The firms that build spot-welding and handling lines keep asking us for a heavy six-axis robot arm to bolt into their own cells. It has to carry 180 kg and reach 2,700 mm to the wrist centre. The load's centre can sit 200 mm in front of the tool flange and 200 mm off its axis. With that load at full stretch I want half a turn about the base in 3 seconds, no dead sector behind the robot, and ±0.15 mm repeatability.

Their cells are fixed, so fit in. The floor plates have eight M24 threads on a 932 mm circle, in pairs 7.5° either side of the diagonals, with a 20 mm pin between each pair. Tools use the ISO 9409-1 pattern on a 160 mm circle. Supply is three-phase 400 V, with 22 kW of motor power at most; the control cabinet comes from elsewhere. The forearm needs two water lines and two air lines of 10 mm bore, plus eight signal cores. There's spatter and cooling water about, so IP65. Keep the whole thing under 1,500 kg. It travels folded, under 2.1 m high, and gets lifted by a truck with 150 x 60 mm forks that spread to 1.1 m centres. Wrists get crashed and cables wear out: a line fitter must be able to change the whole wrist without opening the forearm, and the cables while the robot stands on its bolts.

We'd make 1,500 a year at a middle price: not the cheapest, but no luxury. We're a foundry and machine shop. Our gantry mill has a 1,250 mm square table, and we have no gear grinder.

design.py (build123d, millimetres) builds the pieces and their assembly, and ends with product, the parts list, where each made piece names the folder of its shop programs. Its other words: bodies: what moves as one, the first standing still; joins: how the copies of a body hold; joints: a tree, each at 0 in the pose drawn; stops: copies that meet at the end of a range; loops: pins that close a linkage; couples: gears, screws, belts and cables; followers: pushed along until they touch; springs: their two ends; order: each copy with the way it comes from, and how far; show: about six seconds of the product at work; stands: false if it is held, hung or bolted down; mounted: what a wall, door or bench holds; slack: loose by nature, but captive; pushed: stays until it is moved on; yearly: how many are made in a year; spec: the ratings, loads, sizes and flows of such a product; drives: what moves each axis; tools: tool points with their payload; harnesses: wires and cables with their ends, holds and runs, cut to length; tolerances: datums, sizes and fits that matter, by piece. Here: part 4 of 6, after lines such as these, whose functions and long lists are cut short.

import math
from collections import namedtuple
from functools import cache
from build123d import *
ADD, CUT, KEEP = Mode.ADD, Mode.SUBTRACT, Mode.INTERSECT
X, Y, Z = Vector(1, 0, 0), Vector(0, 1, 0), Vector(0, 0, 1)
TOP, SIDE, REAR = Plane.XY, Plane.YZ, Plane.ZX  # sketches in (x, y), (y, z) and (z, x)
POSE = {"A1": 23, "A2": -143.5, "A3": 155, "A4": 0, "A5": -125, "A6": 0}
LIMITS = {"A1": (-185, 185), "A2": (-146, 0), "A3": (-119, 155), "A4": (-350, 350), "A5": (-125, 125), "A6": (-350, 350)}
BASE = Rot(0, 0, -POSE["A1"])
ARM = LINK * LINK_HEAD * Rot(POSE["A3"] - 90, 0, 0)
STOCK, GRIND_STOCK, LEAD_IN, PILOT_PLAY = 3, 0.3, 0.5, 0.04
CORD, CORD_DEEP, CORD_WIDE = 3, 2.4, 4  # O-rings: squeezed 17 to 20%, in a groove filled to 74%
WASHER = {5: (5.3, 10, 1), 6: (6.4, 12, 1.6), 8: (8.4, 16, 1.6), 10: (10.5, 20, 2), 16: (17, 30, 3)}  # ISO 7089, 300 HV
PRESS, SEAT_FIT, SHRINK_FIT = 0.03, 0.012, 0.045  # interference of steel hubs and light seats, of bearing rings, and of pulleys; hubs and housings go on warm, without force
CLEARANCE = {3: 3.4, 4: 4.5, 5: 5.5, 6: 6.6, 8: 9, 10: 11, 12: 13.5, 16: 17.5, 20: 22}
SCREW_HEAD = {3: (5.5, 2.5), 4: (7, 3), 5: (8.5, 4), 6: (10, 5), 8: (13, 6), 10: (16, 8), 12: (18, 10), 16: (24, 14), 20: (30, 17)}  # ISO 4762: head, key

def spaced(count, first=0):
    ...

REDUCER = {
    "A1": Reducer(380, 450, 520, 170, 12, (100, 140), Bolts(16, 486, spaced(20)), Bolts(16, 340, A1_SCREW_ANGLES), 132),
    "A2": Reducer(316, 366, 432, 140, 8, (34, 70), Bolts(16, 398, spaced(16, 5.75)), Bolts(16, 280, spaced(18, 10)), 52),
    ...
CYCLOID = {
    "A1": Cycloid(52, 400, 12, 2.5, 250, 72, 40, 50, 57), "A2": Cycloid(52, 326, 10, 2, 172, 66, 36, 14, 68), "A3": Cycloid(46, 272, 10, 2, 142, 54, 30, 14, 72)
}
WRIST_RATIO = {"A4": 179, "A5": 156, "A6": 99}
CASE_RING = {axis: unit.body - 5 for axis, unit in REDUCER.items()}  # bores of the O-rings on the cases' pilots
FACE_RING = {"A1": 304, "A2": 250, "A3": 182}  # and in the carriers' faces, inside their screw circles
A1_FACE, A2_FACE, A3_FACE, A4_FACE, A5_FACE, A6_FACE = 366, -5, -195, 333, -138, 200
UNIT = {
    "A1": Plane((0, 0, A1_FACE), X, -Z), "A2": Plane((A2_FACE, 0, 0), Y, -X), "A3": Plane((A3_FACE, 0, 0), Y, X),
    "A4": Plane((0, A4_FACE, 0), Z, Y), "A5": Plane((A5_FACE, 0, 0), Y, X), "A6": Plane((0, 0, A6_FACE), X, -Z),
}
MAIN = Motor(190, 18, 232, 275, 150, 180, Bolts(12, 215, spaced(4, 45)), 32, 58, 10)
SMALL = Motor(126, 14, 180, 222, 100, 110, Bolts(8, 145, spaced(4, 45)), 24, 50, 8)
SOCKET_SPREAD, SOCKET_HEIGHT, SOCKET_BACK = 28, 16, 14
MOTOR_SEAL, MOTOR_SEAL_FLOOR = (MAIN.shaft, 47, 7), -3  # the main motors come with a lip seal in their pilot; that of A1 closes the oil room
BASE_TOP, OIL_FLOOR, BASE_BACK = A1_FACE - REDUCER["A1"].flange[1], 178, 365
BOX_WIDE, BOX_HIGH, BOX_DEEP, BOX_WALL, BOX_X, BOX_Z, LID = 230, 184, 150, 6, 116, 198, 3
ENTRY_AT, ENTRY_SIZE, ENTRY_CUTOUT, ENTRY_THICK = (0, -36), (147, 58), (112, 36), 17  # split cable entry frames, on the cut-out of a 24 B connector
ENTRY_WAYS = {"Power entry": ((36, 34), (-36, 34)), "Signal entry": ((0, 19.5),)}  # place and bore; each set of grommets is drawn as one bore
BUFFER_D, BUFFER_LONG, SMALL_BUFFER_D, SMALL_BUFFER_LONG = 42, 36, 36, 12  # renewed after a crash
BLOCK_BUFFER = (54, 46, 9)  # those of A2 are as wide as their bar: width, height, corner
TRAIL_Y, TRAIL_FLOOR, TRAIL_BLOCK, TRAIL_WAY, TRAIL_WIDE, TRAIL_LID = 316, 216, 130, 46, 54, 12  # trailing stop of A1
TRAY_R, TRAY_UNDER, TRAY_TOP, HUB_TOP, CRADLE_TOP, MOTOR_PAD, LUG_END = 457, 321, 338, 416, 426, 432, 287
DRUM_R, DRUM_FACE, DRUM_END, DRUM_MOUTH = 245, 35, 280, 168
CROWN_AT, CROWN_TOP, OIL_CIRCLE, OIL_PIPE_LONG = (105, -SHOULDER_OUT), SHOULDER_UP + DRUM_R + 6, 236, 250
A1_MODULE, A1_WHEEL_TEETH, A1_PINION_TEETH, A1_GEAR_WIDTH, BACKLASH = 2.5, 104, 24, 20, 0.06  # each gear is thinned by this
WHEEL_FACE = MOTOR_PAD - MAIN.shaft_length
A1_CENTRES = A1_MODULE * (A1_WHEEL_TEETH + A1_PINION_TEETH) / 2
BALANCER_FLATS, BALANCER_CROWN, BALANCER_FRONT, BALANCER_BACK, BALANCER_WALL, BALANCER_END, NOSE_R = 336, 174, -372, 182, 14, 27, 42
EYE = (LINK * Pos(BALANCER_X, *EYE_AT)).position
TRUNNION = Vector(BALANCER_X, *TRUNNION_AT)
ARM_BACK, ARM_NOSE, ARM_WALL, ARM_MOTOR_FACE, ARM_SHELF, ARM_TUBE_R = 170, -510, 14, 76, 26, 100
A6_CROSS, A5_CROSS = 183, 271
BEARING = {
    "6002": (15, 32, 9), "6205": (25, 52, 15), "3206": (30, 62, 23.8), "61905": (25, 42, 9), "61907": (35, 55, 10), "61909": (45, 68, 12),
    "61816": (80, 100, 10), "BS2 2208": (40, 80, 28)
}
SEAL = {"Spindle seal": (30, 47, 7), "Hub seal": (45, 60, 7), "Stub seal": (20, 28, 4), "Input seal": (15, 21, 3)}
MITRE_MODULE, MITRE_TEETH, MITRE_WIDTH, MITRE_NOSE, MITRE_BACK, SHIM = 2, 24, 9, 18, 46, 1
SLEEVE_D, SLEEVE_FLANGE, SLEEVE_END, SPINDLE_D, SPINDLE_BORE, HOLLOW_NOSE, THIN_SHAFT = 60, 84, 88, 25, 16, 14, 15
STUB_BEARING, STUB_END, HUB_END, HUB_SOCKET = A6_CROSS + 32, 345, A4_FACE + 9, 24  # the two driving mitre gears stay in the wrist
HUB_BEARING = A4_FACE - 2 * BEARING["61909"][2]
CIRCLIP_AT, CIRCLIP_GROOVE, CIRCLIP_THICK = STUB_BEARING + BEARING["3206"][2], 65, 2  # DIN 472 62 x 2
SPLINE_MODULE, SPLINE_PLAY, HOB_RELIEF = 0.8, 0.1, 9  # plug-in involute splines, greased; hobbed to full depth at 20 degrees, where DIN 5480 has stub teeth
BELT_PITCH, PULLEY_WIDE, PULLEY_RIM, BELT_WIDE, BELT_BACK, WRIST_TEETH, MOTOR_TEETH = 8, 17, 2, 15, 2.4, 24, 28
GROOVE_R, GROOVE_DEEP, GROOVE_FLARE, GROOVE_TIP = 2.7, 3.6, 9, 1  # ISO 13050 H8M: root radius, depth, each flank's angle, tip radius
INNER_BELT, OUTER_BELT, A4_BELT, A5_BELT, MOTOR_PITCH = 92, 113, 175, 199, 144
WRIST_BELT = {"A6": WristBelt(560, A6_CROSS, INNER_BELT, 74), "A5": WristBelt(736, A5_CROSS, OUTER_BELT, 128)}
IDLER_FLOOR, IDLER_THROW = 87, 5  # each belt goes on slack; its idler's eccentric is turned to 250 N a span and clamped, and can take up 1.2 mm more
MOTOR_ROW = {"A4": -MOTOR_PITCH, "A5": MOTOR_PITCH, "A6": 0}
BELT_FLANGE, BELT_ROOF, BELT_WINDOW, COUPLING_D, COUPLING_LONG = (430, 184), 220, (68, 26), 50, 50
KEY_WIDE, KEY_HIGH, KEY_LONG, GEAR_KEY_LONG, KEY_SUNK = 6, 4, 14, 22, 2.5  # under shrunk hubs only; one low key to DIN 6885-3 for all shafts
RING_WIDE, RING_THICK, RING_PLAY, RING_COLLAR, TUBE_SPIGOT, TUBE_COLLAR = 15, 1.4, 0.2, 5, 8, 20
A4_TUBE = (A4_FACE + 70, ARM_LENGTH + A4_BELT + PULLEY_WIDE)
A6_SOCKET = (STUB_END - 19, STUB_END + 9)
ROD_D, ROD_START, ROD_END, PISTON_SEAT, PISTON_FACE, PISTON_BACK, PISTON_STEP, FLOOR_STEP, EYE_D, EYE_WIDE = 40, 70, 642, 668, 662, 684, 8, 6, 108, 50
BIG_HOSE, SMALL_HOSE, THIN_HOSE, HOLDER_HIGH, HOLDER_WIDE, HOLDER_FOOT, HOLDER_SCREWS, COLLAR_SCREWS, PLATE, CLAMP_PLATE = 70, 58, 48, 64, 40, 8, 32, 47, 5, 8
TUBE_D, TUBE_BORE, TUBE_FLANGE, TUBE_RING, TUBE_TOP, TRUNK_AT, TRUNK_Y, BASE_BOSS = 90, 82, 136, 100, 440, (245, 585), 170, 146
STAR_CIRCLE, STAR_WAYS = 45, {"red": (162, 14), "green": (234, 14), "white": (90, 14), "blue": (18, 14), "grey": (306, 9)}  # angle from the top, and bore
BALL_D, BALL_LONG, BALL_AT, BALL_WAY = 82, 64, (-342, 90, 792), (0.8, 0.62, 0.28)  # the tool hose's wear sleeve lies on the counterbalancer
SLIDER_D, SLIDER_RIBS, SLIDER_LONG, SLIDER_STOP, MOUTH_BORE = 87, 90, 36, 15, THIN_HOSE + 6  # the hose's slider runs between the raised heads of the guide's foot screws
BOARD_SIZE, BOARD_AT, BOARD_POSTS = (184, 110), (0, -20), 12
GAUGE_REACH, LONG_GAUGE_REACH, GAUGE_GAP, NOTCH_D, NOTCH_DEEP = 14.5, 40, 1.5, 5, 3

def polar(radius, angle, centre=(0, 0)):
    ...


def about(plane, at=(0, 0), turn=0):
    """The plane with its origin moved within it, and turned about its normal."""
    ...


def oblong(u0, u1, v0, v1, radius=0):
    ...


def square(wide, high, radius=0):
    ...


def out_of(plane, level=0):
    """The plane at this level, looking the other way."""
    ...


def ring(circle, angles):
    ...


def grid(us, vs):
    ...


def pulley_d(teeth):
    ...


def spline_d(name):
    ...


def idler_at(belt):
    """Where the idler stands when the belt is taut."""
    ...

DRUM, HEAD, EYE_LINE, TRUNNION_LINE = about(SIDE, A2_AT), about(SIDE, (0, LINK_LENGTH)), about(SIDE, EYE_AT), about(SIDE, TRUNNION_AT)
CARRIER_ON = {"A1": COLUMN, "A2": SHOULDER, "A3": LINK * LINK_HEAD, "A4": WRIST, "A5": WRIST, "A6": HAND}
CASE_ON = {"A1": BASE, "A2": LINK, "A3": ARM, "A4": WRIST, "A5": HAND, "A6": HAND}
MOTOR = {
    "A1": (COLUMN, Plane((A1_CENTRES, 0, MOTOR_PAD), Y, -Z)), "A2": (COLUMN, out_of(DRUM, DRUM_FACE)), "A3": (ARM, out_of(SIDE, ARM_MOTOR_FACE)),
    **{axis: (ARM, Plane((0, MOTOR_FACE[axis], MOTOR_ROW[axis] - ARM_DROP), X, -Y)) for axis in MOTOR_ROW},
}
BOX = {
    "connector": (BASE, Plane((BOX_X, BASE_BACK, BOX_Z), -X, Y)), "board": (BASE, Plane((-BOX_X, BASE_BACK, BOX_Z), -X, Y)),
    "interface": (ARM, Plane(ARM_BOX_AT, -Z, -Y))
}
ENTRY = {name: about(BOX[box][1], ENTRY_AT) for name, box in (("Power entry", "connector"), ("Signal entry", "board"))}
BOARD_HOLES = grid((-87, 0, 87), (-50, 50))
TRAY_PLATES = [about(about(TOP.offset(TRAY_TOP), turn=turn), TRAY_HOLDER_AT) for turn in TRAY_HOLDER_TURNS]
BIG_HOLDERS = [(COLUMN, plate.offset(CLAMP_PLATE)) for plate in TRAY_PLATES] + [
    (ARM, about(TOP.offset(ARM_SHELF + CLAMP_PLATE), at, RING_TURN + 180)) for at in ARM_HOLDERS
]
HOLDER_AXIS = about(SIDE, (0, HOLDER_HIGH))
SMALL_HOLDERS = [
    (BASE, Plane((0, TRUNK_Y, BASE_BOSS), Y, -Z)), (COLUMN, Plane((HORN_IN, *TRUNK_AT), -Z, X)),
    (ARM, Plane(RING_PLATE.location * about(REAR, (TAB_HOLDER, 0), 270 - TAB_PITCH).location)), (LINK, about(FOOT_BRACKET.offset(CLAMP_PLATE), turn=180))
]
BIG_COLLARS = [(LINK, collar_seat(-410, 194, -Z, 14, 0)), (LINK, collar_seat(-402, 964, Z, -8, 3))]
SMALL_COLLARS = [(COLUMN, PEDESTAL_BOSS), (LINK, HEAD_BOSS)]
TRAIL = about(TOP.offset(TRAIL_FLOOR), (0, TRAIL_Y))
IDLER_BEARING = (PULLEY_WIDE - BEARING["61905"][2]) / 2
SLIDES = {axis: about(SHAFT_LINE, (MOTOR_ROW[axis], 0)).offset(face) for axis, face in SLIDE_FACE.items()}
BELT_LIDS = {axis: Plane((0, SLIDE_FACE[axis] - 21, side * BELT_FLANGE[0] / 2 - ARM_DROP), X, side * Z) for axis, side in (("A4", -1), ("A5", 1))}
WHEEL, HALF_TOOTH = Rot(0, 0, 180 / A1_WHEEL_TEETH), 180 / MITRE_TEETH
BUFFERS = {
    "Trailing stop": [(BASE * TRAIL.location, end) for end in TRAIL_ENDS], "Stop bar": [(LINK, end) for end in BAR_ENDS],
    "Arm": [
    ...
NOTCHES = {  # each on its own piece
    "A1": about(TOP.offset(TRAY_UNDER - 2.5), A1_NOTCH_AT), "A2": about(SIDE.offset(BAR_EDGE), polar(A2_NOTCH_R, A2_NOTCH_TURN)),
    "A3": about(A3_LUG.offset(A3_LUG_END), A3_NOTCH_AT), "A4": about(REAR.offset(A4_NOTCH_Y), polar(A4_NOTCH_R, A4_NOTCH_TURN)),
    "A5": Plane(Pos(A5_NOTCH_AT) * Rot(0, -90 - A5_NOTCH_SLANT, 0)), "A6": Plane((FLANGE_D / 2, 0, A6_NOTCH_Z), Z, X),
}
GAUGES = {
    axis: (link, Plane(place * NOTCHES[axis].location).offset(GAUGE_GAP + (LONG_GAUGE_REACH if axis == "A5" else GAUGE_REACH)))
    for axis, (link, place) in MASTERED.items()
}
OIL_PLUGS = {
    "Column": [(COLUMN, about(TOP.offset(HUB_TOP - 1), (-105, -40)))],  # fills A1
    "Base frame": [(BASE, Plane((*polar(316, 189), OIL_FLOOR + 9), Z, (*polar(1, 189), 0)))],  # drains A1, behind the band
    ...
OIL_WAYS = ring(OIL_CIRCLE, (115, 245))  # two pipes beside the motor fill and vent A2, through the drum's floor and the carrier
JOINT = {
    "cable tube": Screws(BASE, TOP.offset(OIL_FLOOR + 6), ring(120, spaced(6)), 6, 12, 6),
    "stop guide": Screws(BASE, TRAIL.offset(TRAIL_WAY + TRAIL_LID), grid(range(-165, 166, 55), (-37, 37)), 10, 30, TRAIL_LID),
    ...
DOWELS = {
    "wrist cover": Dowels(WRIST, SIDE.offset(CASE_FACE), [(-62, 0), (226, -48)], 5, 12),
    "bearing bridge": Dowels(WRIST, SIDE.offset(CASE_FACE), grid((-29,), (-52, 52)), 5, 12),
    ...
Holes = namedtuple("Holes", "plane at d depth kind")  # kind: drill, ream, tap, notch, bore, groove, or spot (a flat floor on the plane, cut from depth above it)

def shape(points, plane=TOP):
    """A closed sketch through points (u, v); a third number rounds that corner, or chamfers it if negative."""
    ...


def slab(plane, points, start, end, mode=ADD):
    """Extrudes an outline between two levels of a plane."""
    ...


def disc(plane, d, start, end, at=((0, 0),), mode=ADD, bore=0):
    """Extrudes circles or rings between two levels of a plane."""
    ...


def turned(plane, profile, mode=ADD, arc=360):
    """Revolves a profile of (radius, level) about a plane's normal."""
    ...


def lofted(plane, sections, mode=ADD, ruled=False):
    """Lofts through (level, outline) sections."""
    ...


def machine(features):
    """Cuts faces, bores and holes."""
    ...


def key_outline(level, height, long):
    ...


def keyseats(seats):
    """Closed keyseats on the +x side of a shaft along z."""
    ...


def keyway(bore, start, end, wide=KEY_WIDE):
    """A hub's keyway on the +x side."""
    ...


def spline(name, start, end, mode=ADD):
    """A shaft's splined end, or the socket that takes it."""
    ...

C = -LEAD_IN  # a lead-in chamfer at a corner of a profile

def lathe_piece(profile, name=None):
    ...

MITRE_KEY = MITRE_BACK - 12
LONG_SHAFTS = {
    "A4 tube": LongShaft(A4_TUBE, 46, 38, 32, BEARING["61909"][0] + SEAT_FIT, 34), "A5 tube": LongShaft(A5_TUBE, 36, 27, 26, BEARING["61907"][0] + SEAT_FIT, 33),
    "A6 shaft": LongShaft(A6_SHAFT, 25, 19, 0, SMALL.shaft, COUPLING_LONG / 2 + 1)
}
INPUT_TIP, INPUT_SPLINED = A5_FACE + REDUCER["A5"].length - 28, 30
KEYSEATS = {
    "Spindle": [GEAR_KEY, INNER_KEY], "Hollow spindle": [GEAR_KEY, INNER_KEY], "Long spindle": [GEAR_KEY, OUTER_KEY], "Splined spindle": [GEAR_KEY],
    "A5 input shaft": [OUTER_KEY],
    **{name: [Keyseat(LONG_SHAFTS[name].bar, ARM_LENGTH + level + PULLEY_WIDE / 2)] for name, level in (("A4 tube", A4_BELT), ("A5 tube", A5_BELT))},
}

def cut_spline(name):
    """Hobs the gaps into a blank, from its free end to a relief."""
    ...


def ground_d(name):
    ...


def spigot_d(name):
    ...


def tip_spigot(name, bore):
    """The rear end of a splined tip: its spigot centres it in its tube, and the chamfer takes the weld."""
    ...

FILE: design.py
def tip_blank(name):
    (start, _), _, bore, splined, _, _ = LONG_SHAFTS[name]
    r, neck = spline_d(name) / 2, start + splined + HOB_RELIEF - 2
    return [(bore / 2, start, C), (r, start, C), (r, neck - 5), (ground_d(name) / 2, neck), *tip_spigot(name, bore)]


def tube_start(name):
    shaft = LONG_SHAFTS[name]
    return shaft.ends[0] + (shaft.splined and shaft.splined + HOB_RELIEF + 16)


def splined_tip(name):
    with BuildPart() as piece:
        turned(TOP, tip_blank(name))
        cut_spline(name)
    return piece.part


def make_a4_tip():
    return splined_tip("A4 tube")


def make_a5_tip():
    return splined_tip("A5 tube")


RUNS_IN = {"A5 tube": "A4 tube", "A6 shaft": "A5 tube"}


def ring_grooves(name):
    """The grooves of an inner tube's guide rings, at the thirds of its length: diameter, from, to."""
    start, end = LONG_SHAFTS[name].ends
    levels = [round(start + k * (end - start) / 3) for k in (1, 2) if name in RUNS_IN]
    return [(LONG_SHAFTS[RUNS_IN[name]].bore - 2 * RING_THICK - RING_PLAY, level, level + RING_WIDE + RING_PLAY) for level in levels]


def ground_rounds(name):
    """A tube is ground over its length, in one holding with its seat and the socket of its tip, and runs true within 0.1. Collars stay beside rings and bearing."""
    (_, end), _, _, _, seat, back = LONG_SHAFTS[name]
    grooves = ring_grooves(name)
    starts = [tube_start(name), *(right + RING_COLLAR for _, _, right in grooves)]
    ends = [*(left - RING_COLLAR for _, left, _ in grooves), end - back - TUBE_COLLAR]
    return [*((ground_d(name), *stretch) for stretch in zip(starts, ends)), *grooves, (seat, end - back, end)]


def long_shaft(name):
    (_, end), bar, bore, *_ = LONG_SHAFTS[name]
    start, socket = tube_start(name), spigot_d(name) / 2
    floor = [(bore / 2, start + TUBE_SPIGOT + 0.5), (socket, start + TUBE_SPIGOT)]
    with BuildPart() as piece:
        turned(TOP, [*floor, (socket, start), (bar / 2, start), (bar / 2, end), (bore / 2, end, -1)])
        for d, left, right in ground_rounds(name):
            disc(TOP, bar + 1, left, right, mode=CUT, bore=d)
        keyseats(KEYSEATS.get(name, []))
    return piece.part


def make_a4_tube():
    return long_shaft("A4 tube")


def make_a5_tube():
    return long_shaft("A5 tube")


def make_a6_shaft():
    return long_shaft("A6 shaft")


SOCKET_BLANK = [(7, A6_SOCKET[0], -2.5), (ground_d("A6 shaft") / 2, A6_SOCKET[0], -1), *tip_spigot("A6 shaft", 14)]


def make_a6_socket():
    with BuildPart() as piece:
        turned(TOP, SOCKET_BLANK)
        spline("A6 shaft", A6_SOCKET[0], SOCKET_BLANK[-1][1], CUT)
    return piece.part


def groove_flank(teeth, inward=0):
    """Half of a pulley's groove along +x: its floor, the ends of its straight flank, and the middle and end of its rounded tip. inward: for a cutter's centre."""
    rim, out, along = pulley_d(teeth) / 2, Vector(polar(1, 90 + GROOVE_FLARE)), Vector(polar(1, GROOVE_FLARE))
    root = Vector(rim - GROOVE_DEEP + GROOVE_R, 0)
    beside = root + out * (GROOVE_R + GROOVE_TIP)
    tip = beside + along * (math.sqrt((rim - GROOVE_TIP) ** 2 - beside.dot(out) ** 2) - beside.dot(along))
    small, large = GROOVE_R - inward, GROOVE_TIP + inward
    return [root - X * small, root + out * small, tip - out * large, tip + (tip.normalized() - out).normalized() * large, tip + tip.normalized() * large]


def pulley_blank(teeth, bore):
    r = pulley_d(teeth) / 2
    return [(bore / 2, -PULLEY_RIM, C), (r + 4, -PULLEY_RIM), (r + 4, 0), (r, 0), (r, PULLEY_WIDE, C), (bore / 2, PULLEY_WIDE, C)]


def grooves(teeth):
    floor, *flank = groove_flank(teeth)
    with BuildSketch() as groove:
        with BuildLine():
            ThreePointArc(flank[0], floor, (flank[0].X, -flank[0].Y))
            for side in (1, -1):
                low, high, crest, land = (Vector(p.X, side * p.Y) for p in flank)
                Line(low, high)
                ThreePointArc(high, crest, land * 1.0005)
                Polyline(land * 1.0005, land * 1.05, (land.X * 1.05, 0))
        make_face()
    with BuildSketch() as pattern:
        with PolarLocations(0, teeth):
            add(groove.sketch)
    extrude(pattern.sketch, PULLEY_WIDE, dir=Z, mode=CUT)


Pulley = namedtuple("Pulley", "teeth shaft key keyed")  # keyed: the diameter from which its keyway is measured
PULLEYS = {
    "Pulley": Pulley(WRIST_TEETH, SPINDLE_D, KEY_WIDE, SPINDLE_D), "Motor pulley": Pulley(MOTOR_TEETH, SMALL.shaft, SMALL.key, SMALL.shaft + 3),
    **{f"{axis} pulley": Pulley(MOTOR_TEETH, round(LONG_SHAFTS[f"{axis} tube"].seat), KEY_WIDE, LONG_SHAFTS[f"{axis} tube"].bar) for axis in SLIDES},
}
IDLER_SEAT = (BEARING["61905"][1] - PRESS) / 2
IDLER_BLANK = [*pulley_blank(WRIST_TEETH, 38)[:-1], (IDLER_SEAT, PULLEY_WIDE, C), (IDLER_SEAT, IDLER_BEARING), (19, IDLER_BEARING)]


def pulley(name):
    teeth, shaft, key, keyed = PULLEYS[name]
    with BuildPart() as piece:
        turned(TOP, pulley_blank(teeth, shaft - SHRINK_FIT))
        grooves(teeth)
        keyway(keyed, -PULLEY_RIM, PULLEY_WIDE, key)
    return piece.part


@cache
def make_pulley():
    return pulley("Pulley")


def make_motor_pulley():
    return pulley("Motor pulley")


def make_a4_pulley():
    return pulley("A4 pulley")


def make_a5_pulley():
    return pulley("A5 pulley")


def make_idler():
    """Its flange lies outboard and those of the pulleys inboard, so the belt is led both ways and comes off once the idler is out."""
    with BuildPart() as piece:
        turned(TOP, IDLER_BLANK)
        grooves(WRIST_TEETH)
    return piece.part


def eccentric_holes(axis):
    top = JOINT[f"{axis} idler"].grip
    return [Holes(TOP.offset(top), [(-IDLER_THROW, 0)], 8.2, top, "drill"), Holes(TOP.offset(top), [(7.5, 0)], 5, 8, "drill")]  # the second takes a pin spanner


def eccentric_seat(axis):
    """The bearing's seat: diameter, from, to."""
    (bore, _, wide), top = BEARING["61905"], JOINT[f"{axis} idler"].grip
    return bore + SEAT_FIT, top - wide, top


def eccentric(axis, stock=0):
    d, seat, top = eccentric_seat(axis)
    r = d / 2 + stock
    with BuildPart() as piece:
        turned(TOP, [(0, 0), (12, 0, C), (12, seat - 3), (14.5, seat - 3), (14.5, seat), (r, seat), (r, top, C), (0, top)])
        machine(eccentric_holes(axis))
    return piece.part


def make_a5_eccentric():
    return eccentric("A5")


def make_a6_eccentric():
    return eccentric("A6")


def make_resolver_board():
    with BuildPart() as piece:
        slab(TOP, square(*BOARD_SIZE), 0, 1.6)
        disc(TOP, 3.2, 0, 1.6, BOARD_HOLES, CUT)
    return piece.part


# ================================================================ bought reducers

Stack = namedtuple("Stack", "front disc back gears")  # levels: end of the output flange, a disc's width, start of the hold flange, start of the spur stage
INPUT_BEARING, CASE_RING_AT = (14, 26), 8


def stack(axis):
    unit = REDUCER[axis]
    front, gears = (38, unit.length - 16) if axis in CYCLOID else (unit.flange[0] - 2, unit.length - 4 * (axis == "A5"))
    back = gears - (24 if axis in CYCLOID else 14)
    return Stack(front, (back - front) / 2, back, gears)


def race(axis):
    """Bore and outside diameter of a reducer's two main bearings, and their width."""
    outside = REDUCER[axis].body - (26 if axis in CYCLOID else 16)
    return outside - 36, outside, 12


def make_reducer_case(axis):
    unit, levels, outside = REDUCER[axis], stack(axis), race(axis)[1]
    r, pins = (unit.body - PILOT_PLAY) / 2, CYCLOID[axis].pin_circle / 2 if axis in CYCLOID else outside / 2 - 5
    with BuildPart() as piece:
        turned(TOP, [(outside / 2, unit.nose), (r, unit.nose, -1), (r, unit.flange[0]), (unit.rim / 2, unit.flange[0], -1), (unit.rim / 2, unit.flange[1], -1), (r, unit.flange[1]), (r, unit.length, -1),
                     (outside / 2, unit.length), (outside / 2, levels.back), (pins, levels.back), (pins, levels.front), (outside / 2, levels.front)])
        if axis in CYCLOID:
            disc(TOP, CYCLOID[axis].pin, levels.front, levels.back, ring(2 * pins, spaced(CYCLOID[axis].pins)))
        if levels.gears < unit.length:  # the lip that keeps the rear bearing in
            clear = CYCLOID[axis].crank_circle + 2 * spur_radius(axis, CYCLOID[axis].planet) if axis in CYCLOID else unit.bore
            disc(TOP, outside, levels.gears + 0.5, unit.length, bore=clear + 3)
        disc(TOP, CLEARANCE[unit.case_bolts.size], *unit.flange, ring(*unit.case_bolts[1:]), CUT)
        if axis in ("A4", "A5"):  # jacking holes between the screws
            disc(TOP, 7, *unit.flange, ring(unit.case_bolts.circle, spaced(4) if axis == "A4" else spaced(2, 10)), CUT)
        disc(TOP.offset(unit.flange[1] + CASE_RING_AT), unit.rim, -CORD_WIDE / 2, CORD_WIDE / 2, mode=CUT, bore=unit.body - 2 * CORD_DEEP)
    return piece.part


def make_reducer_bearing(axis):
    bore, outside, wide = race(axis)
    return lathe_piece(oblong(bore / 2, outside / 2 - 0.03, 0.03, wide - 0.03, -1))


def carrier_thread(axis):
    joint = JOINT[f"{axis} carrier"]
    return joint.length - joint.grip + 4


def make_reducer_carrier(axis):
    unit, levels, (bore, _, wide) = REDUCER[axis], stack(axis), race(axis)
    r, bolts = (unit.carrier - PILOT_PLAY) / 2, ring(*unit.carrier_bolts[1:])
    with BuildPart() as piece:
        turned(
            TOP,
            [
                (unit.bore / 2, 0, C), (r, 0, C), (r, levels.front - wide), (bore / 2, levels.front - wide), (bore / 2, levels.front),
                (unit.bore / 2, levels.front)
            ]
        )
        disc(TOP, bore, levels.back, levels.gears, bore=unit.bore)
        disc(TOP, unit.bore + 8, *INPUT_BEARING, mode=CUT)
        if axis in CYCLOID:
            gear = CYCLOID[axis]
            disc(TOP, FACE_RING[axis] + CORD + CORD_WIDE, 0, CORD_DEEP, mode=CUT, bore=FACE_RING[axis] + CORD - CORD_WIDE)
            disc(TOP, gear.cam - 2 * gear.throw - 2, levels.front, levels.back, ring(gear.crank_circle, spaced(3, 60)))  # posts through the discs
            disc(TOP, gear.journal + 0.06, levels.front - 14, levels.gears, ring(gear.crank_circle, spaced(3)), CUT)
        else:
            disc(TOP, 17, levels.front, levels.back, ring(100, spaced(10)))
        if axis == "A2":
            disc(TOP, 8, 0, levels.front, OIL_WAYS, CUT)
        if axis == "A4":
            disc(TOP, CLEARANCE[10], 0, unit.length, bolts, CUT)
            disc(TOP, 18, JOINT["neck"].grip, unit.length, bolts, CUT)
        else:
            disc(TOP, unit.carrier_bolts.size, 0, carrier_thread(axis), bolts, CUT)
    return piece.part


@cache
def make_cycloid_disc(axis):
    gear, wide = CYCLOID[axis], stack(axis).disc
    big, pin, throw, pins = gear.pin_circle / 2, gear.pin / 2 + 0.25, gear.throw, gear.pins
    flank = []
    for t in map(math.radians, spaced(12 * (pins - 1))):
        lean = t + math.atan2(math.sin((1 - pins) * t), big / (throw * pins) - math.cos((1 - pins) * t))
        flank.append(
            (big * math.cos(t) - pin * math.cos(lean) - throw * math.cos(pins * t), big * math.sin(t) - pin * math.sin(lean) - throw * math.sin(pins * t))
        )
    with BuildPart() as piece:
        with BuildSketch(TOP.offset(0.75)):
            with BuildLine():
                for k in range(0, len(flank), 12):  # one lobe
                    Spline(*(flank + flank[:1])[k:k + 13])
            make_face()
        extrude(amount=wide - 1.5, dir=Z)
        disc(TOP, REDUCER[axis].bore + 2 * throw + 2, 0, wide, mode=CUT)
        disc(TOP, gear.cam + 0.1, 0, wide, ring(gear.crank_circle, spaced(6)), CUT)
    return piece.part


def spur_radius(axis, teeth):
    gear = CYCLOID[axis]
    return gear.crank_circle / 2 * teeth / (gear.sun + gear.planet) - 0.2  # drawn to the pitch circle


def make_crankshaft(axis):
    gear, levels = CYCLOID[axis], stack(axis)
    with BuildPart() as piece:
        disc(TOP, gear.journal, levels.front - 13, levels.gears + 2)
        disc(TOP, gear.cam, levels.front + 0.1, levels.front + levels.disc, [(gear.throw, 0)])
        disc(TOP, gear.cam, levels.front + levels.disc, levels.back - 0.1, [(-gear.throw, 0)])
        disc(TOP, 2 * spur_radius(axis, gear.planet), levels.gears + 2, levels.gears + 14)
    return piece.part


def make_wrist_discs(axis):
    levels = stack(axis)
    with BuildPart() as piece:  # the pair of discs, drawn to the roots of their lobes
        disc(TOP, race(axis)[1] - 11, levels.front + 0.1, levels.back - 0.1, bore=REDUCER[axis].bore)
        disc(TOP, 17.1, levels.front, levels.back, ring(100, spaced(10)), CUT)
    return piece.part


def make_reducer_input(axis):
    unit, levels = REDUCER[axis], stack(axis)
    with BuildPart() as piece:
        disc(TOP, unit.bore + 7.9, INPUT_BEARING[0] + 0.05, INPUT_BEARING[1] - 0.05)
        if axis in CYCLOID:
            disc(TOP, 20, INPUT_BEARING[0] + 1, levels.gears + 1)
            disc(TOP, 2 * spur_radius(axis, CYCLOID[axis].sun), levels.gears + 1, unit.length - 1)
        if axis == "A1":  # hollow, with the wheel on its end
            face = A1_FACE - WHEEL_FACE
            disc(TOP, unit.bore - 0.1, face, levels.gears + 1)
            disc(TOP, 100 - PILOT_PLAY, face - 6, face)
            disc(TOP, TUBE_D + 4, face - 6, unit.length, mode=CUT)
            disc(TOP, 6, face, face + 14, JOINT["A1 wheel"].at, CUT)
        elif axis in CYCLOID:  # a socket for the motor's shaft
            mouth, way = (A2_FACE - DRUM_FACE + 6, 1) if axis == "A2" else (ARM_MOTOR_FACE - A3_FACE - 6, -1)
            floor = mouth + way * (MAIN.shaft_length - 4)
            disc(TOP, 48, *sorted((mouth, levels.gears + 1 if axis == "A2" else unit.length - 1)))
            disc(TOP, MAIN.shaft + PILOT_PLAY, *sorted((mouth, floor)), mode=CUT)
            keyway(MAIN.shaft + 3, *sorted((mouth, floor)), MAIN.key)
        else:
            disc(TOP, unit.bore - 0.1, 10, A6_FACE - INNER_BELT if axis == "A6" else unit.length)
        if axis == "A4":
            disc(TOP, LONG_SHAFTS["A4 tube"].bore, 0, unit.length, mode=CUT)
            spline("A4 tube", A4_TUBE[0] - A4_FACE - 1, unit.length, CUT)
        elif axis == "A5":
            spline("A5 input shaft", INPUT_TIP - A5_FACE, unit.length, CUT)
        elif axis == "A6":
            spline("Splined spindle", A6_FACE - INNER_BELT - PULLEY_WIDE - 1, A6_FACE, CUT)
    return piece.part


# ================================================================ bought servomotors


@cache
def make_motor_housing(motor):
    half, cap = motor.square / 2, motor.cap_square / 2
    with BuildPart() as piece:
        slab(TOP, square(motor.square, motor.square, -0.04 * motor.square), -motor.flange, 0)
        slab(TOP, square(motor.square - 4, motor.square - 4, -0.3 * motor.square), -motor.body, -motor.flange)
        slab(TOP, square(motor.cap_square, motor.cap_square, -0.1 * motor.cap_square), -motor.cap, -motor.body)
        turned(TOP, [(0, 0), ((motor.pilot - PILOT_PLAY) / 2, 0), ((motor.pilot - PILOT_PLAY) / 2, 4, C), (0, 4)])
        disc(TOP, 0.3 * motor.square, -motor.cap - 8, -motor.cap)  # cap over the free shaft end
        for turn in spaced(4):  # cooling grooves
            for v in (-0.24, -0.08, 0.08, 0.24):
                slab(about(TOP, turn=turn), oblong(half - 6, half, (v - 0.035) * half, (v + 0.035) * half), 50 - motor.body, -motor.flange - 14, CUT)
        disc(TOP, CLEARANCE[motor.bolts.size], -motor.flange, 0, ring(*motor.bolts[1:]), CUT)
        sockets = grid((-SOCKET_SPREAD, SOCKET_SPREAD), (SOCKET_BACK - motor.cap,))
        disc(SIDE, 24, cap - 1, cap + SOCKET_HEIGHT, sockets)  # M23 sockets: power with brake, and resolver
        r, seat = motor.shaft / 2 + 1, motor.shaft
        turned(TOP, [(0, 5), (r, 5), (r, -4), (seat, -4), (seat, -20), (0.8 * half, -20), (0.8 * half, 20 - motor.body), (seat, 20 - motor.body), (seat, 4 - motor.body), (r, 4 - motor.body),
                     (r, -motor.body - 6), (0.7 * cap, -motor.body - 6), (0.7 * cap, 6 - motor.cap), (0, 6 - motor.cap)], CUT)
        if motor is MAIN:
            disc(TOP, MOTOR_SEAL[1], MOTOR_SEAL_FLOOR, MOTOR_SEAL_FLOOR + MOTOR_SEAL[2], mode=CUT)
    return piece.part


def make_motor_rotor(motor):
    with BuildPart() as piece:
        turned(TOP, [(0, 10 - motor.cap), (motor.shaft / 2, 10 - motor.cap), (motor.shaft / 2, motor.shaft_length, -1), (0, motor.shaft_length)])
        disc(TOP, motor.shaft + 8, 20.1 - motor.body, -20.1)
        disc(TOP, 0.48 * motor.square, 68 - motor.body, -34)  # magnets
        slab(TOP, oblong(0, motor.shaft / 2 + 3, -motor.key / 2, motor.key / 2), motor.shaft_length - 26, motor.shaft_length - 3)  # key to DIN 6885-1
    return piece.part


def make_motor_winding(motor):
    return lathe_piece(oblong(0.24 * motor.square + 1, 0.4 * motor.square, 58 - motor.body, -24, -4))


def make_motor_brake(motor):
    return lathe_piece(oblong(motor.shaft / 2 + 4.5, 0.4 * motor.square, 20 - motor.body, 52 - motor.body, -2))


def make_motor_resolver(motor):
    return lathe_piece(oblong(motor.shaft / 2 + 0.5, 0.35 * motor.cap_square, -motor.body - 28, -motor.body - 6, -1))


def make_motor_bearing(motor):
    return lathe_piece(oblong(motor.shaft / 2 + 0.02, motor.shaft, 0, 16, C))


# ================================================================ other bought parts


@cache
def make_screw(size, length):
    head, key = SCREW_HEAD[size]
    with BuildPart() as piece:
        turned(TOP, [(0, -length), (size / 2, -length, -0.6), (size / 2, 0), (head / 2, 0), (head / 2, size, -size / 10), (0, size)])
        slab(TOP, hexagonal(key), 0.45 * size, size, CUT)
    return piece.part


def make_set_screw(size, length, dog=0):
    with BuildPart() as piece:
        turned(TOP, [(0, dog - length), (size / 2, dog - length, -0.2 if dog else -1), (size / 2, 0, C), (0, 0)])
        if dog:
            disc(TOP, size - 2, -length, dog - length)
        slab(TOP, hexagonal(size / 2), -size / 2, 0, CUT)
    return piece.part


def make_dowel(name):
    return lathe_piece([(0, 0), (DOWELS[name].d / 2, 0, C), (DOWELS[name].d / 2, DOWELS[name].length, C), (0, DOWELS[name].length)])


def make_ring(bore, outside, thick):
    return lathe_piece(oblong(bore / 2, outside / 2, 0, thick))


def make_circlip():
    with BuildPart() as piece:
        turned(about(TOP, turn=15), oblong(CIRCLIP_GROOVE / 2 - 5, CIRCLIP_GROOVE / 2, 0, CIRCLIP_THICK), arc=330)
    return piece.part


def hexagonal(flats):
    return ring(flats / math.cos(math.radians(30)), spaced(6))


def make_nut(size, flats, high, collar=0):
    with BuildPart() as piece:
        slab(TOP, hexagonal(flats), 0, high)
        disc(TOP, 0.9 * flats, 0, high + collar)
        disc(TOP, size, 0, high + collar, mode=CUT)
    return piece.part


def make_washer(size):
    bore, outside, thick = WASHER[size]
    return lathe_piece(oblong(bore / 2, outside / 2, 0, thick))


def make_insert(size):
    return lathe_piece(oblong(size / 2, (size + 1) / 2, -size, 0))


def make_o_ring(bore):
    with BuildPart() as piece:
        Torus((bore + CORD) / 2, CORD / 2)
    return piece.part


@cache
def make_bearing_ring(number, inner):
    bore, outside, wide = BEARING[number]
    parting = (bore + 0.32 * (outside - bore)) / 2
    if number == "61816":  # its outer ring floats, and only the balls locate it; they are drawn as a ridge
        gap, rim = (0, bore / 2) if inner else (0.03, outside / 2)
        race = [(0, 0), (0, wide / 2 - 2), (2, wide / 2 - 1), (2, wide / 2 + 1), (0, wide / 2 + 2), (0, wide)]
        return lathe_piece([(rim, wide), (rim, 0), *((parting + gap + r, z) for r, z in race)])
    return lathe_piece(oblong(bore / 2, parting, 0, wide) if inner else oblong(parting + 0.03, outside / 2, 0, wide))


def make_seal(shaft, outside, wide):
    r, rim, wall = shaft / 2, outside / 2 + 0.12, min(3, 0.3 * wide)  # the rim is tight in its seat, and the lip presses on the shaft
    lip = [(r + wall, wide - wall * 2 / 3), (r + wall / 6, wide - wall * 2 / 3), (r - wall / 7.5, wide - wall)]
    return lathe_piece([(r + wall / 6, 0), (rim, 0, C), (rim, wide), (rim - wall, wide), (rim - wall, wall), (r + wall, wall), *lip])


def make_bush(bore, outside, long, flange):
    r = outside / 2 + 0.03  # r6, pressed in
    return lathe_piece([(bore / 2 + 0.03, -long), (r, -long, C), (r, 0), (outside / 2 + 8, 0), (outside / 2 + 8, flange), (bore / 2 + 0.03, flange, C)])


def make_guide_ring(name):
    d = ring_grooves(name)[0][0]
    with BuildPart() as piece:  # slit, and sprung into its groove
        turned(about(TOP, turn=3), oblong(d / 2, d / 2 + RING_THICK, 0, RING_WIDE, -0.3), arc=354)
    return piece.part


def make_key(long):
    with BuildPart() as piece:
        extrude(key_outline(0, 0, long), KEY_HIGH)
    return piece.part


def mitre_teeth(bore, back):
    """Straight teeth on a body with this outline behind them; the apex of the pitch cone is the origin, and a tooth points along +x."""
    m, cone = MITRE_MODULE, MITRE_MODULE * MITRE_TEETH / math.sqrt(2)
    along, up = Vector(1, 0, 1).normalized(), Vector(1, 0, -1).normalized()
    flank = [(-1.5 * m, 0.92 * m), (-0.6 * m, 0.88 * m), (0, 0.74 * m), (0.5 * m, 0.55 * m), (m, 0.31 * m)]  # height over the pitch cone, half thickness
    toe = 1 - MITRE_WIDTH / cone
    root, heel = along * cone - up * 1.25 * m, along * cone - up * 2.5 * m
    with BuildPart() as tooth:
        lofted(Plane((0, 0, 0), up, along), [(cone * k, [(h * k, side * t * k) for side in (1, -1) for h, t in flank[::side]]) for k in (toe, 1)])
    with BuildPart() as gear:
        turned(TOP, [(bore / 2, root.Z * toe), (root.X * toe, root.Z * toe), (root.X, root.Z), (heel.X, heel.Z), (19, heel.Z), *back])
        with PolarLocations(0, MITRE_TEETH):
            add(tooth.part)
    return gear.part


@cache
def make_mitre_gear():
    bore = SPINDLE_D - SEAT_FIT
    with BuildPart() as piece:
        add(mitre_teeth(bore, [(19, MITRE_BACK - 1), (16, MITRE_BACK - 1), (16, MITRE_BACK), (bore / 2, MITRE_BACK)]))
        keyway(SPINDLE_D, 0, MITRE_BACK)
        disc(SIDE, 5, -20, 0, [(0, MITRE_KEY)], CUT)  # for the set screw
    return piece.part


def make_mitre_stub():
    seat, r, stem = STUB_BEARING - A6_CROSS - SHIM, (BEARING["3206"][0] + SEAT_FIT) / 2, SEAL["Stub seal"][0] / 2
    step, neck = CIRCLIP_AT - A6_CROSS, A6_SOCKET[0] - A6_CROSS - 1
    with BuildPart() as piece:
        add(mitre_teeth(0, [(19, seat), (r, seat), (r, step, C), (stem, step + 8), (stem, neck, C), (0, neck)]))
        spline("A6 shaft", neck, STUB_END - A6_CROSS)
    return piece.part


def make_mitre_hub():
    seat, r, end = HUB_BEARING - A5_CROSS - SHIM, (BEARING["61909"][0] + SEAT_FIT) / 2, HUB_END - A5_CROSS
    stem, seal, wide = SEAL["Stub seal"]
    with BuildPart() as piece:
        add(mitre_teeth(stem + 2, [(19, seat - 7), (25, seat - 5), (25, seat), (r, seat), (r, end, -1), (stem / 2 + 1, end)]))
        disc(TOP, seal, end - HUB_SOCKET - wide, end, mode=CUT)
        spline("A5 tube", end - HUB_SOCKET, end, CUT)
    return piece.part

def make_shaft_coupling():
    clamp = JOINT["coupling"]
    with BuildPart() as piece:
        turned(TOP, oblong(SMALL.shaft / 2, COUPLING_D / 2, 0, COUPLING_LONG, C))
        keyway(SMALL.shaft + 3, 0, COUPLING_LONG, SMALL.key)
        slab(TOP, oblong(-COUPLING_D, 0, -1, 1), 0, COUPLING_LONG, CUT)  # slit along, and half way across
        slab(TOP, oblong(-COUPLING_D, 0, -COUPLING_D, COUPLING_D), COUPLING_LONG / 2 - 0.5, COUPLING_LONG / 2 + 0.5, CUT)
        for d, start in ((11, 0), (CLEARANCE[6], -clamp.grip), (6, -COUPLING_D)):
            disc(clamp.plane, d, start, COUPLING_D, clamp.at, CUT)
    return piece.part


def make_motor_belt():
    with BuildPart() as piece:  # drawn without its teeth
        with BuildSketch(TOP.offset(1)):
            with Locations((MOTOR_PITCH / 2, 0)):
                SlotCenterToCenter(MOTOR_PITCH, pulley_d(MOTOR_TEETH) + 2 * BELT_BACK)
                SlotCenterToCenter(MOTOR_PITCH, pulley_d(MOTOR_TEETH), mode=CUT)
        extrude(amount=BELT_WIDE)
    return piece.part


def make_wrist_belt(axis):
    belt, r = WRIST_BELT[axis], pulley_d(WRIST_TEETH) / 2
    centres = shape([(0, 0), (belt.centres, 0), idler_at(belt)], TOP.offset(1))
    band = offset(centres, r + BELT_BACK) - offset(centres, r)
    with BuildPart() as piece:  # drawn without its teeth
        extrude(band, BELT_WIDE, dir=Z)
    return piece.part


def clamp_ring(plane, bore, outside):
    """A ring that closes on a hose, without the lugs that shut it."""
    half, crown = HOLDER_WIDE / 2, 0.3 * (outside - bore)
    turned(plane, [(bore / 2, -half, -2), (outside / 2, -half, crown), (outside / 2, half, crown), (bore / 2, half, -2)])


@cache
def make_hose_holder(bore):
    """Stands on z = 0; the hose runs along x."""
    axis, r = HOLDER_AXIS, bore - 7
    with BuildPart() as piece:
        clamp_ring(axis, bore, 2 * r)
        slab(TOP, square(2 * HOLDER_SCREWS + 18, 26, 8), 0, HOLDER_FOOT)
        disc(TOP, CLEARANCE[6], 0, HOLDER_FOOT, JOINT["holder 1"].at, CUT)
        slab(TOP, square(28, 24), HOLDER_FOOT, HOLDER_HIGH - bore / 2 - 4)
        for turn in (116, 328):  # hinge and closing lug
            lug = about(axis, turn=turn)
            slab(lug, oblong(r - 12, r + 8, -16, 16, 6), -11, 11)
            disc(Plane(lug.from_local_coords((r, 0, 0)), X, lug.y_dir), 11, -22, 22)
            slab(lug, oblong(r + 7, r + 9, -0.4, 0.4), -11, 11, CUT)  # seam of the two halves
            for end in (-22, 18):  # key sockets of the screw and its sleeve nut
                slab(Plane(lug.from_local_coords((r, 0, 0)), X, lug.y_dir), hexagonal(5), end, end + 4, CUT)
    return piece.part


@cache
def make_hose_collar(bore):
    """Lies on z = 0; the hose runs along z."""
    with BuildPart() as piece:
        clamp_ring(TOP.offset(HOLDER_WIDE / 2), bore, bore + 48 if bore == BIG_HOSE else 84)
        for side in (1, -1):
            slab(TOP, oblong(side * (bore / 2 + 2), side * (COLLAR_SCREWS + 10), -16, 16, 6), 0, HOLDER_WIDE)
            slab(TOP, oblong(side * (COLLAR_SCREWS + 9), side * (COLLAR_SCREWS + 12), -0.4, 0.4), 0, HOLDER_WIDE, CUT)  # seam of the two halves
            for way in (1, -1) * (bore == BIG_HOSE):  # pockets of their screws
                slab(TOP, oblong(side * (bore / 2 + 7), side * bore, way * 18, way * bore), HOLDER_WIDE / 2 - 6, HOLDER_WIDE / 2 + 6, CUT)
        screws = grid((-COLLAR_SCREWS, COLLAR_SCREWS), (0,))
        disc(TOP, CLEARANCE[6], 0, HOLDER_WIDE, screws, CUT)
        disc(TOP, 12, HOLDER_WIDE - 6, HOLDER_WIDE, screws, CUT)
    return piece.part


CLIP_EYE, CLIP_BORE, SMALL_CLIP_BORE = (32, 19), 30, 23


def make_cable_clip(bore):
    with BuildPart() as piece:
        slab(TOP, oblong(-9, CLIP_EYE[0], -9, 9), 0, 3)
        disc(REAR, CLIP_BORE + 7, -9, 9, [CLIP_EYE[::-1]], bore=bore)
        disc(TOP, CLEARANCE[6], 0, 3, mode=CUT)
    return piece.part


def make_hose_slider():
    with BuildPart() as piece:
        turned(TOP, oblong(THIN_HOSE / 2, SLIDER_D / 2, 0, SLIDER_LONG, -1))
        disc(TOP, 6, 1, SLIDER_LONG - 1, ring(SLIDER_RIBS - 6, spaced(4, 45)))  # glide ribs
    return piece.part


def make_hose_gland():
    with BuildPart() as piece:
        turned(TOP, [(0, -10), (10, -10), (10, 0), (11.5, 0), (11.5, 24, 4), (0, 24)])
        for start in (0, 11):
            slab(TOP, hexagonal(24), start, start + 6)
        disc(TOP, 14, -10, 24, mode=CUT)
    return piece.part


def make_small_cable_star():
    return lathe_piece(oblong(25.5, SMALL_HOSE / 2, -14, 14, -1))


def star_way(colour):
    return polar(STAR_CIRCLE / 2, 90 + STAR_WAYS[colour][0])


def make_cable_star():
    with BuildPart() as piece:
        turned(TOP, [(0, -14), (BIG_HOSE / 2, -14, -1), (BIG_HOSE / 2, 14, -1), (0, 14)])
        for colour, (_, bore) in STAR_WAYS.items():
            disc(TOP, bore, -14, 14, [star_way(colour)], CUT)
    return piece.part


def make_ball_sleeve():
    """Two half shells that grip the corrugations of a hose, and wear in its place."""
    with BuildPart() as piece:
        Sphere(BALL_D / 2)
        disc(TOP, BALL_D + 2, -BALL_LONG / 2, BALL_LONG / 2, mode=KEEP, bore=THIN_HOSE)
        with BuildSketch(REAR.offset(-0.4)):  # seam of the two halves
            Circle(BALL_D / 2 + 1)
            Circle(BALL_D / 2 - 1, mode=CUT)
            Rectangle(BALL_LONG - 8, 2 * BALL_D, mode=KEEP)
        extrude(amount=0.8, mode=CUT)
        for plane in (REAR, out_of(REAR)):  # pockets of their screws
            disc(plane, 9, 10, BALL_D / 2, grid((0,), (-31, 31)), CUT)
    return piece.part


def make_cable_entry(name):
    with BuildPart() as piece:
        slab(TOP, square(*ENTRY_SIZE, 6), -ENTRY_THICK, 0)
        for u, bore in ENTRY_WAYS[name]:
            disc(TOP, bore, -ENTRY_THICK, 0, [(u, 0)], CUT)
        disc(TOP, JOINT[name].size, -14, 0, JOINT[name].at, CUT)
    return piece.part


BELLOWS, CUFF = (ROD_START + 8, round((TRUNNION - EYE).length + BALANCER_FRONT - 28, 2)), 13


def make_bellows():
    start, end = BELLOWS
    folds = [(22.5 + 8 * (k % 2), start + 7 + k * (end - start - 10) / 24) for k in range(25)]  # twelve folds: 31 long shut, 230 drawn out
    cuff = [(NOSE_R + 3, end - 3), (NOSE_R + 3, end + CUFF), (NOSE_R - 1, end + CUFF), (NOSE_R - 1, end), (20.5, end)]  # stretched and clipped on the housing's nose; the front one on the rod
    return lathe_piece([(ROD_D / 2 - 0.6, start + 6), (ROD_D / 2 - 0.6, start), (25, start), *folds, *cuff, *((r - 1.8, z) for r, z in folds[::-1])])


def make_buffer():
    return lathe_piece([(0, -10), (5, -10), (5, 0), (BUFFER_D / 2, 0), (BUFFER_D / 2, BUFFER_LONG, 4), (0, BUFFER_LONG)])


def make_block_buffer():
    with BuildPart() as piece:
        slab(TOP, square(*BLOCK_BUFFER), 0, BUFFER_LONG)
        fillet(piece.faces().sort_by(Axis.Z)[-1].edges(), 4)
        disc(TOP, 10, -10, 0)
    return piece.part


def make_small_buffer():
    return lathe_piece([(0, -7), (4, -7), (4, 0), (SMALL_BUFFER_D / 2, 0), (SMALL_BUFFER_D / 2, SMALL_BUFFER_LONG, 2), (0, SMALL_BUFFER_LONG)])


def make_gauge_cartridge(reach):
    """Its pin is drawn back by a spring, and the probe pushes it out by up to 5."""
    return lathe_piece([(0, -reach), (1, 1 - reach), (3, 1 - reach), (3, -10), (4, -10), (4, 0), (8, 0), (8, 12), (9.5, 12), (9.5, 22, -1.5), (0, 22)])


def make_oil_plug():
    with BuildPart() as piece:
        turned(TOP, [(0, -12), (8, -12, -1), (8, 0), (11, 0), (11, 4, -1), (0, 4)])
        slab(TOP, hexagonal(8), -3, 4, CUT)
    return piece.part


def make_oil_pipe():
    with BuildPart() as piece:
        turned(TOP, [(0, -10), (6, -10, -1), (6, 0), (8, 0), (8, OIL_PIPE_LONG, -1), (0, OIL_PIPE_LONG)])
        for start, end in ((44, 28), (20, 3)):  # union and cap nut
            slab(TOP, hexagonal(22), OIL_PIPE_LONG - start, OIL_PIPE_LONG - end)
        disc(TOP, 7, -10, OIL_PIPE_LONG - 6, mode=CUT)
    return piece.part


def make_standoff(size, flats, long, stud):
    with BuildPart() as piece:
        slab(TOP, hexagonal(flats), 0, long)
        disc(TOP, size, -stud, 0)
        disc(TOP, size, long - 2 * size, long, mode=CUT)
    return piece.part


ELBOW = (-30, 30)  # the mouth of an elbow coupling: x, z


@cache
def make_coupling_body(elbow):
    """A bulkhead coupling with an M20 shank, straight or with an elbow toward -x."""
    with BuildPart() as piece:
        disc(TOP, 20, -16, 0)
        slab(TOP, hexagonal(27), 0, 9)
        disc(TOP, 22, 9, ELBOW[1] + 12)
        if elbow:
            disc(SIDE, 20, ELBOW[0], 0, [(0, ELBOW[1])])
        else:
            disc(TOP, 13, 16, ELBOW[1] + 12, mode=CUT)
    return piece.part


def make_motor_connector():
    with BuildPart() as piece:
        slab(TOP, square(140, 44, 4), 0, 4)  # size 24 B
        slab(TOP, square(120, 43, 4), 4, 29)
        slab(TOP, square(111, 35, 3), -20, 0)
        slab(TOP, square(111, 35, 3), 12, 29, CUT)
        disc(TOP, CLEARANCE[4], 0, 4, JOINT["motor connector"].at, CUT)
    return piece.part


def make_data_connector():
    return lathe_piece([(0, -16), (10, -16), (10, 0), (15, 0), (15, 4), (11.5, 4), (11.5, 22), (10, 22), (10, 20.5), (0, 20.5)])


# ================================================================ where each copy goes, in the order of assembly

PLACES, BODIES, JOINS, HINGES, COUPLES = {}, {"base": []}, [], [], []
PAINTED = ("link bosses", "A1 carrier", "A2 case", "A3 case", "A3 carrier", "A4 case", "A5 case", "A5 carrier", "A6 case", "cheek cap", "wrist cover", "seat cover")
SIDES = {  # of carrier and case
    "A1": ("column", "base"), "A2": ("column", "link arm"), "A3": ("link arm", "arm"), "A4": ("fork", "arm"), "A5": ("fork", "swivel"),
    "A6": ("flange", "swivel")
}


def xyz(vector):
    return [round(value, 4) for value in vector]


def on(link, plane=TOP):
    return Plane(link * plane.location)


def copy(piece, body, plane, pressed=None):
    """Places one more copy of a piece and gives its name."""
    PLACES.setdefault(piece, []).append(plane.location)
    name = last(piece)
    BODIES.setdefault(body, []).append(name)
    if pressed:
        JOINS.append([name, pressed, "press"])
    return name


def last(piece):
    return f"{piece}-{len(PLACES[piece])}"


def bring(copies, way, travel):
    return {"put": copies, "from": xyz(way if travel > 0 else -way), "travel": abs(travel)}


def first(piece, body, plane, pressed=None):
    return {"put": [copy(piece, body, plane, pressed)]}


def fit(piece, body, plane, travel, pressed=None, way=None):
    """One copy comes in along its own z, or along another way."""
    return bring([copy(piece, body, plane, pressed)], way or plane.z_dir, travel)


def group(name, steps, way, travel):
    return [{"group": name, "steps": steps}, bring([f"@{name}"], way, travel)]


def screws(name, body, sunk=0):
    joint = JOINT[name]
    piece, plane = f"{'Painted screw' if name in PAINTED else 'Screw'} M{joint.size}x{joint.length}", on(joint.link, joint.plane)
    seat = plane.offset(WASHER[joint.size][2]) if joint.washer else plane
    return bring([copy(piece, body, about(seat, at)) for at in joint.at], plane.z_dir, joint.length + sunk + 2)


def washers(name, body, far_side=False):
    joint = JOINT[name]
    plane = on(joint.link, out_of(joint.plane, -joint.grip) if far_side else joint.plane)
    return bring([copy(f"Washer M{joint.size}", body, about(plane, (u, -v if far_side else v))) for u, v in joint.at], plane.z_dir, 16)


def nuts(name, body, washer=0):
    joint = JOINT[name]
    plane = on(joint.link, out_of(joint.plane, -joint.grip - washer))
    return bring([copy(f"Nut M{joint.size}", body, about(plane, (u, -v))) for u, v in joint.at], plane.z_dir, 14)


def singly(step):
    return [{**step, "put": [name]} for name in step["put"]]


def from_the_side(step, centre, count):
    """Screws round a neck are brought in from the side, so many at a time."""
    for k in range(0, len(step["put"]), count):
        piece, number = step["put"][k + count // 2].rsplit("-", 1)
        way, out = Vector(step["from"]), PLACES[piece][int(number) - 1].position - centre
        yield {"put": step["put"][k:k + count], "path": [xyz(way * step["travel"]), xyz((out - way * out.dot(way)).normalized() * 40)]}


def fittings(piece, body, places):
    return [fit(piece, body, on(*place), 25) for place in places]


def gauge(axis, body):
    return fit("Long gauge cartridge" if axis == "A5" else "Gauge cartridge", body, on(*GAUGES[axis]), LONG_GAUGE_REACH + 2 if axis == "A5" else 20)


def dowels(name, body, seat):
    link, plane, places, d, length = DOWELS[name]
    plane = on(link, plane).offset(-length / 2)
    return bring([copy(f"Dowel {d}x{length}", body, about(plane, at), seat) for at in places], plane.z_dir, length)


def bearing(number, plane, travel, inner, outer):
    """inner and outer: the body of that ring, and the copy that it is pressed on or into; None where it slides."""
    return bring([copy(f"Bearing {number} {ring} ring", body, plane, seat) for ring, (body, seat) in (("inner", inner), ("outer", outer))], plane.z_dir, travel)


def key(shaft, index, body, plane):
    d, level, long = KEYSEATS[shaft][index]
    return fit("Key" if long == KEY_LONG else "Gear key", body, about(plane.offset(level), (d / 2 - KEY_SUNK, 0)), 8, last(shaft), plane.x_dir)


def hinge(body, carrier, plane, drive, between, travel=None, **how):
    """A body of the drive train that turns about a plane's normal, and what turns it."""
    HINGES.append(
        {
            "name": body, "type": "hinge", "on": carrier, "moves": body, "at": xyz(plane.origin), "axis": xyz(plane.z_dir),
            **({"range": travel} if travel else {})
        }
    )
    COUPLES.append({"follows": body, "drive": drive, "between": between, **how})


def reducer(axis, input_body, input_link):
    """All parts of one reducer."""
    (carrier, case), levels, name = SIDES[axis], stack(axis), f"{axis} reducer"
    plane, ring_plane = on(CARRIER_ON[axis], UNIT[axis]), on(CASE_ON[axis], UNIT[axis])
    parts = [copy(f"{name} case", case, ring_plane), copy(f"{name} carrier", carrier, plane), copy(f"{name} input", input_body, on(input_link, UNIT[axis]))]
    output = parts[0] if axis in ("A2", "A3", "A5") else parts[1]
    parts += [copy(f"{name} bearing", carrier, plane.offset(level)) for level in (levels.front - race(axis)[2], levels.back)]
    if axis not in CYCLOID:
        hinge(input_body, carrier if axis == "A5" else case, plane, axis, [parts[2], output], ratio=WRIST_RATIO[axis], unit=True)
        return parts + [copy(f"{name} discs", carrier, plane)]
    gear, sense = CYCLOID[axis], -1 if axis == "A2" else 1
    throw = gear.pins * plane.x_dir.get_signed_angle(ring_plane.x_dir, plane.z_dir)
    cranks = [about(plane, at, throw) for at in ring(gear.crank_circle, spaced(3))]
    for k, crank in enumerate(cranks, 1):
        parts.append(copy(f"{name} crank", f"{axis} crank {k}", crank))
        hinge(f"{axis} crank {k}", carrier, crank, axis, [parts[-1], output], ratio=sense * gear.pins, unit=True)
    orbits = sorted(-sense * gear.pins * (end - POSE[axis]) for end in LIMITS[axis])
    for k, side in ((1, 1), (2, -1)):
        level = levels.front + (k - 1) * levels.disc
        parts.append(copy(f"{name} disc", f"{axis} disc {k}", about(plane.offset(level), polar(side * gear.throw, throw), 90 - 90 * side)))
        hinge(
            f"{axis} disc {k}", f"{axis} crank 1", about(cranks[0], (side * gear.throw, 0)), f"{axis} crank 1", [parts[-1], f"{name} crank-1"], orbits, ratio=-1, unit=True
        )
    on_case = axis == "A3"  # its motor rides on the case
    hinge(
        input_body, case if on_case else carrier, plane, f"{axis} crank 1", [parts[2], f"{name} crank-1"], ratio=-gear.planet / gear.sun - on_case / gear.pins,
        unit=True
    )
    return parts


def sealed_reducer(axis, input_body, input_link, way, travel):
    """A reducer goes in with its O-rings."""
    (carrier, case), plane = SIDES[axis], on(CARRIER_ON[axis], UNIT[axis])
    steps = [{"put": reducer(axis, input_body, input_link)}, fit(f"O-ring {CASE_RING[axis]}", case, plane.offset(REDUCER[axis].flange[1] + CASE_RING_AT), 160)]
    if axis in FACE_RING:
        steps.append(fit(f"O-ring {FACE_RING[axis]}", carrier, plane.offset(CORD_DEEP / 2), -50))
    if axis == "A4":
        steps.append(fit("Hub seal", carrier, out_of(plane, 1 + SEAL["Hub seal"][2]), 20, "A4 reducer carrier-1"))
    return group(f"{axis} reducer", steps, way, travel)


DRIVEN_BY = {}


def rotor_plane(axis):
    return about(on(*MOTOR[axis]), turn=90 * (axis in MOTOR_ROW))


def motor(axis, body, rotor):
    """All parts of one servomotor."""
    (name, size), plane = ("Main motor", MAIN) if axis in CYCLOID else ("Wrist motor", SMALL), on(*MOTOR[axis])
    DRIVEN_BY[axis] = [copy(f"{name} housing", body, plane), copy(f"{name} rotor", rotor, rotor_plane(axis))]
    bearings = [copy(f"{name} bearing", body, plane.offset(level)) for level in (-20, 4 - size.body)]
    seals = [copy(f"{name} seal", body, plane.offset(MOTOR_SEAL_FLOOR), DRIVEN_BY[axis][0])] if size is MAIN else []
    return DRIVEN_BY[axis] + bearings + seals + [copy(f"{name} {part}", body, plane) for part in ("winding", "brake", "resolver")]


def motor_with(piece, axis, body, plane, travel):
    """A motor that goes in with its pinion, or with its pulley and slide."""
    rotor, way = f"{axis} rotor", rotor_plane(axis).z_dir
    steps = [{"put": motor(axis, body, rotor)}, fit(piece, rotor, plane, 60, DRIVEN_BY[axis][1], way)]
    if axis not in SLIDES:
        return [*group(f"{axis} motor", steps, way, -travel), screws(f"{axis} motor", body)]
    steps += [fit("Motor slide", body, on(ARM, SLIDES[axis]), -70), screws(f"{axis} motor", body)]
    return [
        *group(f"{axis} motor", steps, way, -travel), washers(f"{axis} slide", body), screws(f"{axis} slide", body),
        fit("Belt lid", body, on(ARM, BELT_LIDS[axis]), 15), screws(f"{axis} belt lid", body)
    ]


def holder(k, body):
    link, plane = (BIG_HOLDERS + SMALL_HOLDERS)[k - 1]
    step = fit("Hose holder" if k <= len(BIG_HOLDERS) else "Small hose holder", body, on(link, plane), 30)
    return [step, washers(f"holder {k}", body), screws(f"holder {k}", body)]


def collar(k, body):
    link, plane = (BIG_COLLARS + SMALL_COLLARS)[k - 1]
    step = fit("Hose collar" if k <= len(BIG_COLLARS) else "Small hose collar", body, on(link, plane), 20)
    if k <= len(BIG_COLLARS):  # they come in from the side, past the small hose's clamps
        step = {"put": step["put"], "path": [xyz(on(link, plane).z_dir * 3), xyz(X * -140)]}
    return [step, into_head(screws(f"collar {k}", body)) if k == 4 else screws(f"collar {k}", body)]


def into_head(step):
    """Screws in the pocket of the link head are brought in from its open side."""
    return {"put": step["put"], "path": [xyz(Vector(step["from"]) * 56), xyz(X * -160)]}


def box(name, body, entry=None):
    plane = on(*BOX[name])
    if not entry:
        return [fit("Box", body, plane, 60), screws(f"{name} box", body, BOX_DEEP)]
    aside = [first("Box", body, plane), fit(entry, body, on(BASE, ENTRY[entry]), -30), screws(entry, body, BOX_DEEP)]
    return [*group(f"{name} box", aside, plane.z_dir, 60), screws(f"{name} box", body, BOX_DEEP)]


def star(number, body):
    """A split rubber insert that grips the bare lines in a small holder."""
    JOINS.append([f"Small cable star-{number}", f"Small hose holder-{number}", "clamp"])
    link, plane = SMALL_HOLDERS[number - 1]
    return fit("Small cable star", body, on(link * plane.location, HOLDER_AXIS), -40)


def base_steps():
    tube = [first("Cable tube", "base", on(BASE)), fit("Tube flange", "base", on(BASE), -30)]
    JOINS.append(["Cable tube-1", "Tube flange-1", "weld"])
    return [
        first("Base frame", "base", on(BASE)), *holder(5, "base"), star(1, "base"), screws("base earth", "base"), *fittings("Oil plug", "base", OIL_PLUGS["Base frame"]),
        fit(f"O-ring {TUBE_RING}", "base", TOP.offset(OIL_FLOOR - CORD_DEEP / 2), 60), *group("cable tube", tube, Z, 80), screws("cable tube", "base"),
        *sealed_reducer("A1", "A1 input", WHEEL, Z, 280), screws("A1 case", "base"), fit("A1 wheel", "A1 input", on(WHEEL), 90), screws("A1 wheel", "A1 input"),
        *group(
            "trailing stop", [first("Trailing stop", "trailing stop", on(BASE, TRAIL)), *fittings("Buffer", "trailing stop", BUFFERS["Trailing stop"])], Z, 60
        ),
        fit("Stop guide", "base", on(BASE, TRAIL.offset(TRAIL_WAY)), 60), screws("stop guide", "base"), fit("Notch post", "base", on(BASE, NOTCHES["A1"]), 30, "Base frame-1"),
        fit("Base band", "base", on(BASE), 360), *(step(f"band {k}", "base") for k in (1, 2, 3) for step in (washers, screws)),
        *box("connector", "base", "Power entry"), *box("board", "base", "Signal entry"),
    ]


def column_steps():
    pinion = Plane((A1_CENTRES, 0, WHEEL_FACE), Y, Z)
    hinge("A1 rotor", "column", rotor_plane("A1"), "A1 input", ["A1 pinion-1", "A1 wheel-1"], ratio=-A1_WHEEL_TEETH / A1_PINION_TEETH)
    return [
        fit("Column", "column", TOP, 140), *singly(screws("A1 carrier", "column", 36)),
        fit("Tube seal", "column", out_of(TOP, MOTOR_PAD), -40, "Column-1"),  # its lip faces the oil below
        gauge("A1", "column"), gauge("A2", "column"), *fittings("Oil plug", "column", OIL_PLUGS["Column"]),
        *holder(6, "column"), star(2, "column"), fit("Tube liner", "base", on(BASE), 320, "Cable tube-1"),
        screws("column earth", "column"), *motor_with("A1 pinion", "A1", "column", pinion, 80),
        *(
            step for k,
            plane in enumerate(TRAY_PLATES, 1) for step in (fit("Holder plate", "column", plane, 20), screws(f"tray plate {k}", "column"), *holder(k, "column"))
        ),
        *collar(3, "column"), fit("Shaft seal", "column", out_of(DRUM, A2_FACE + 10), 30, "Column-1"),
    ]
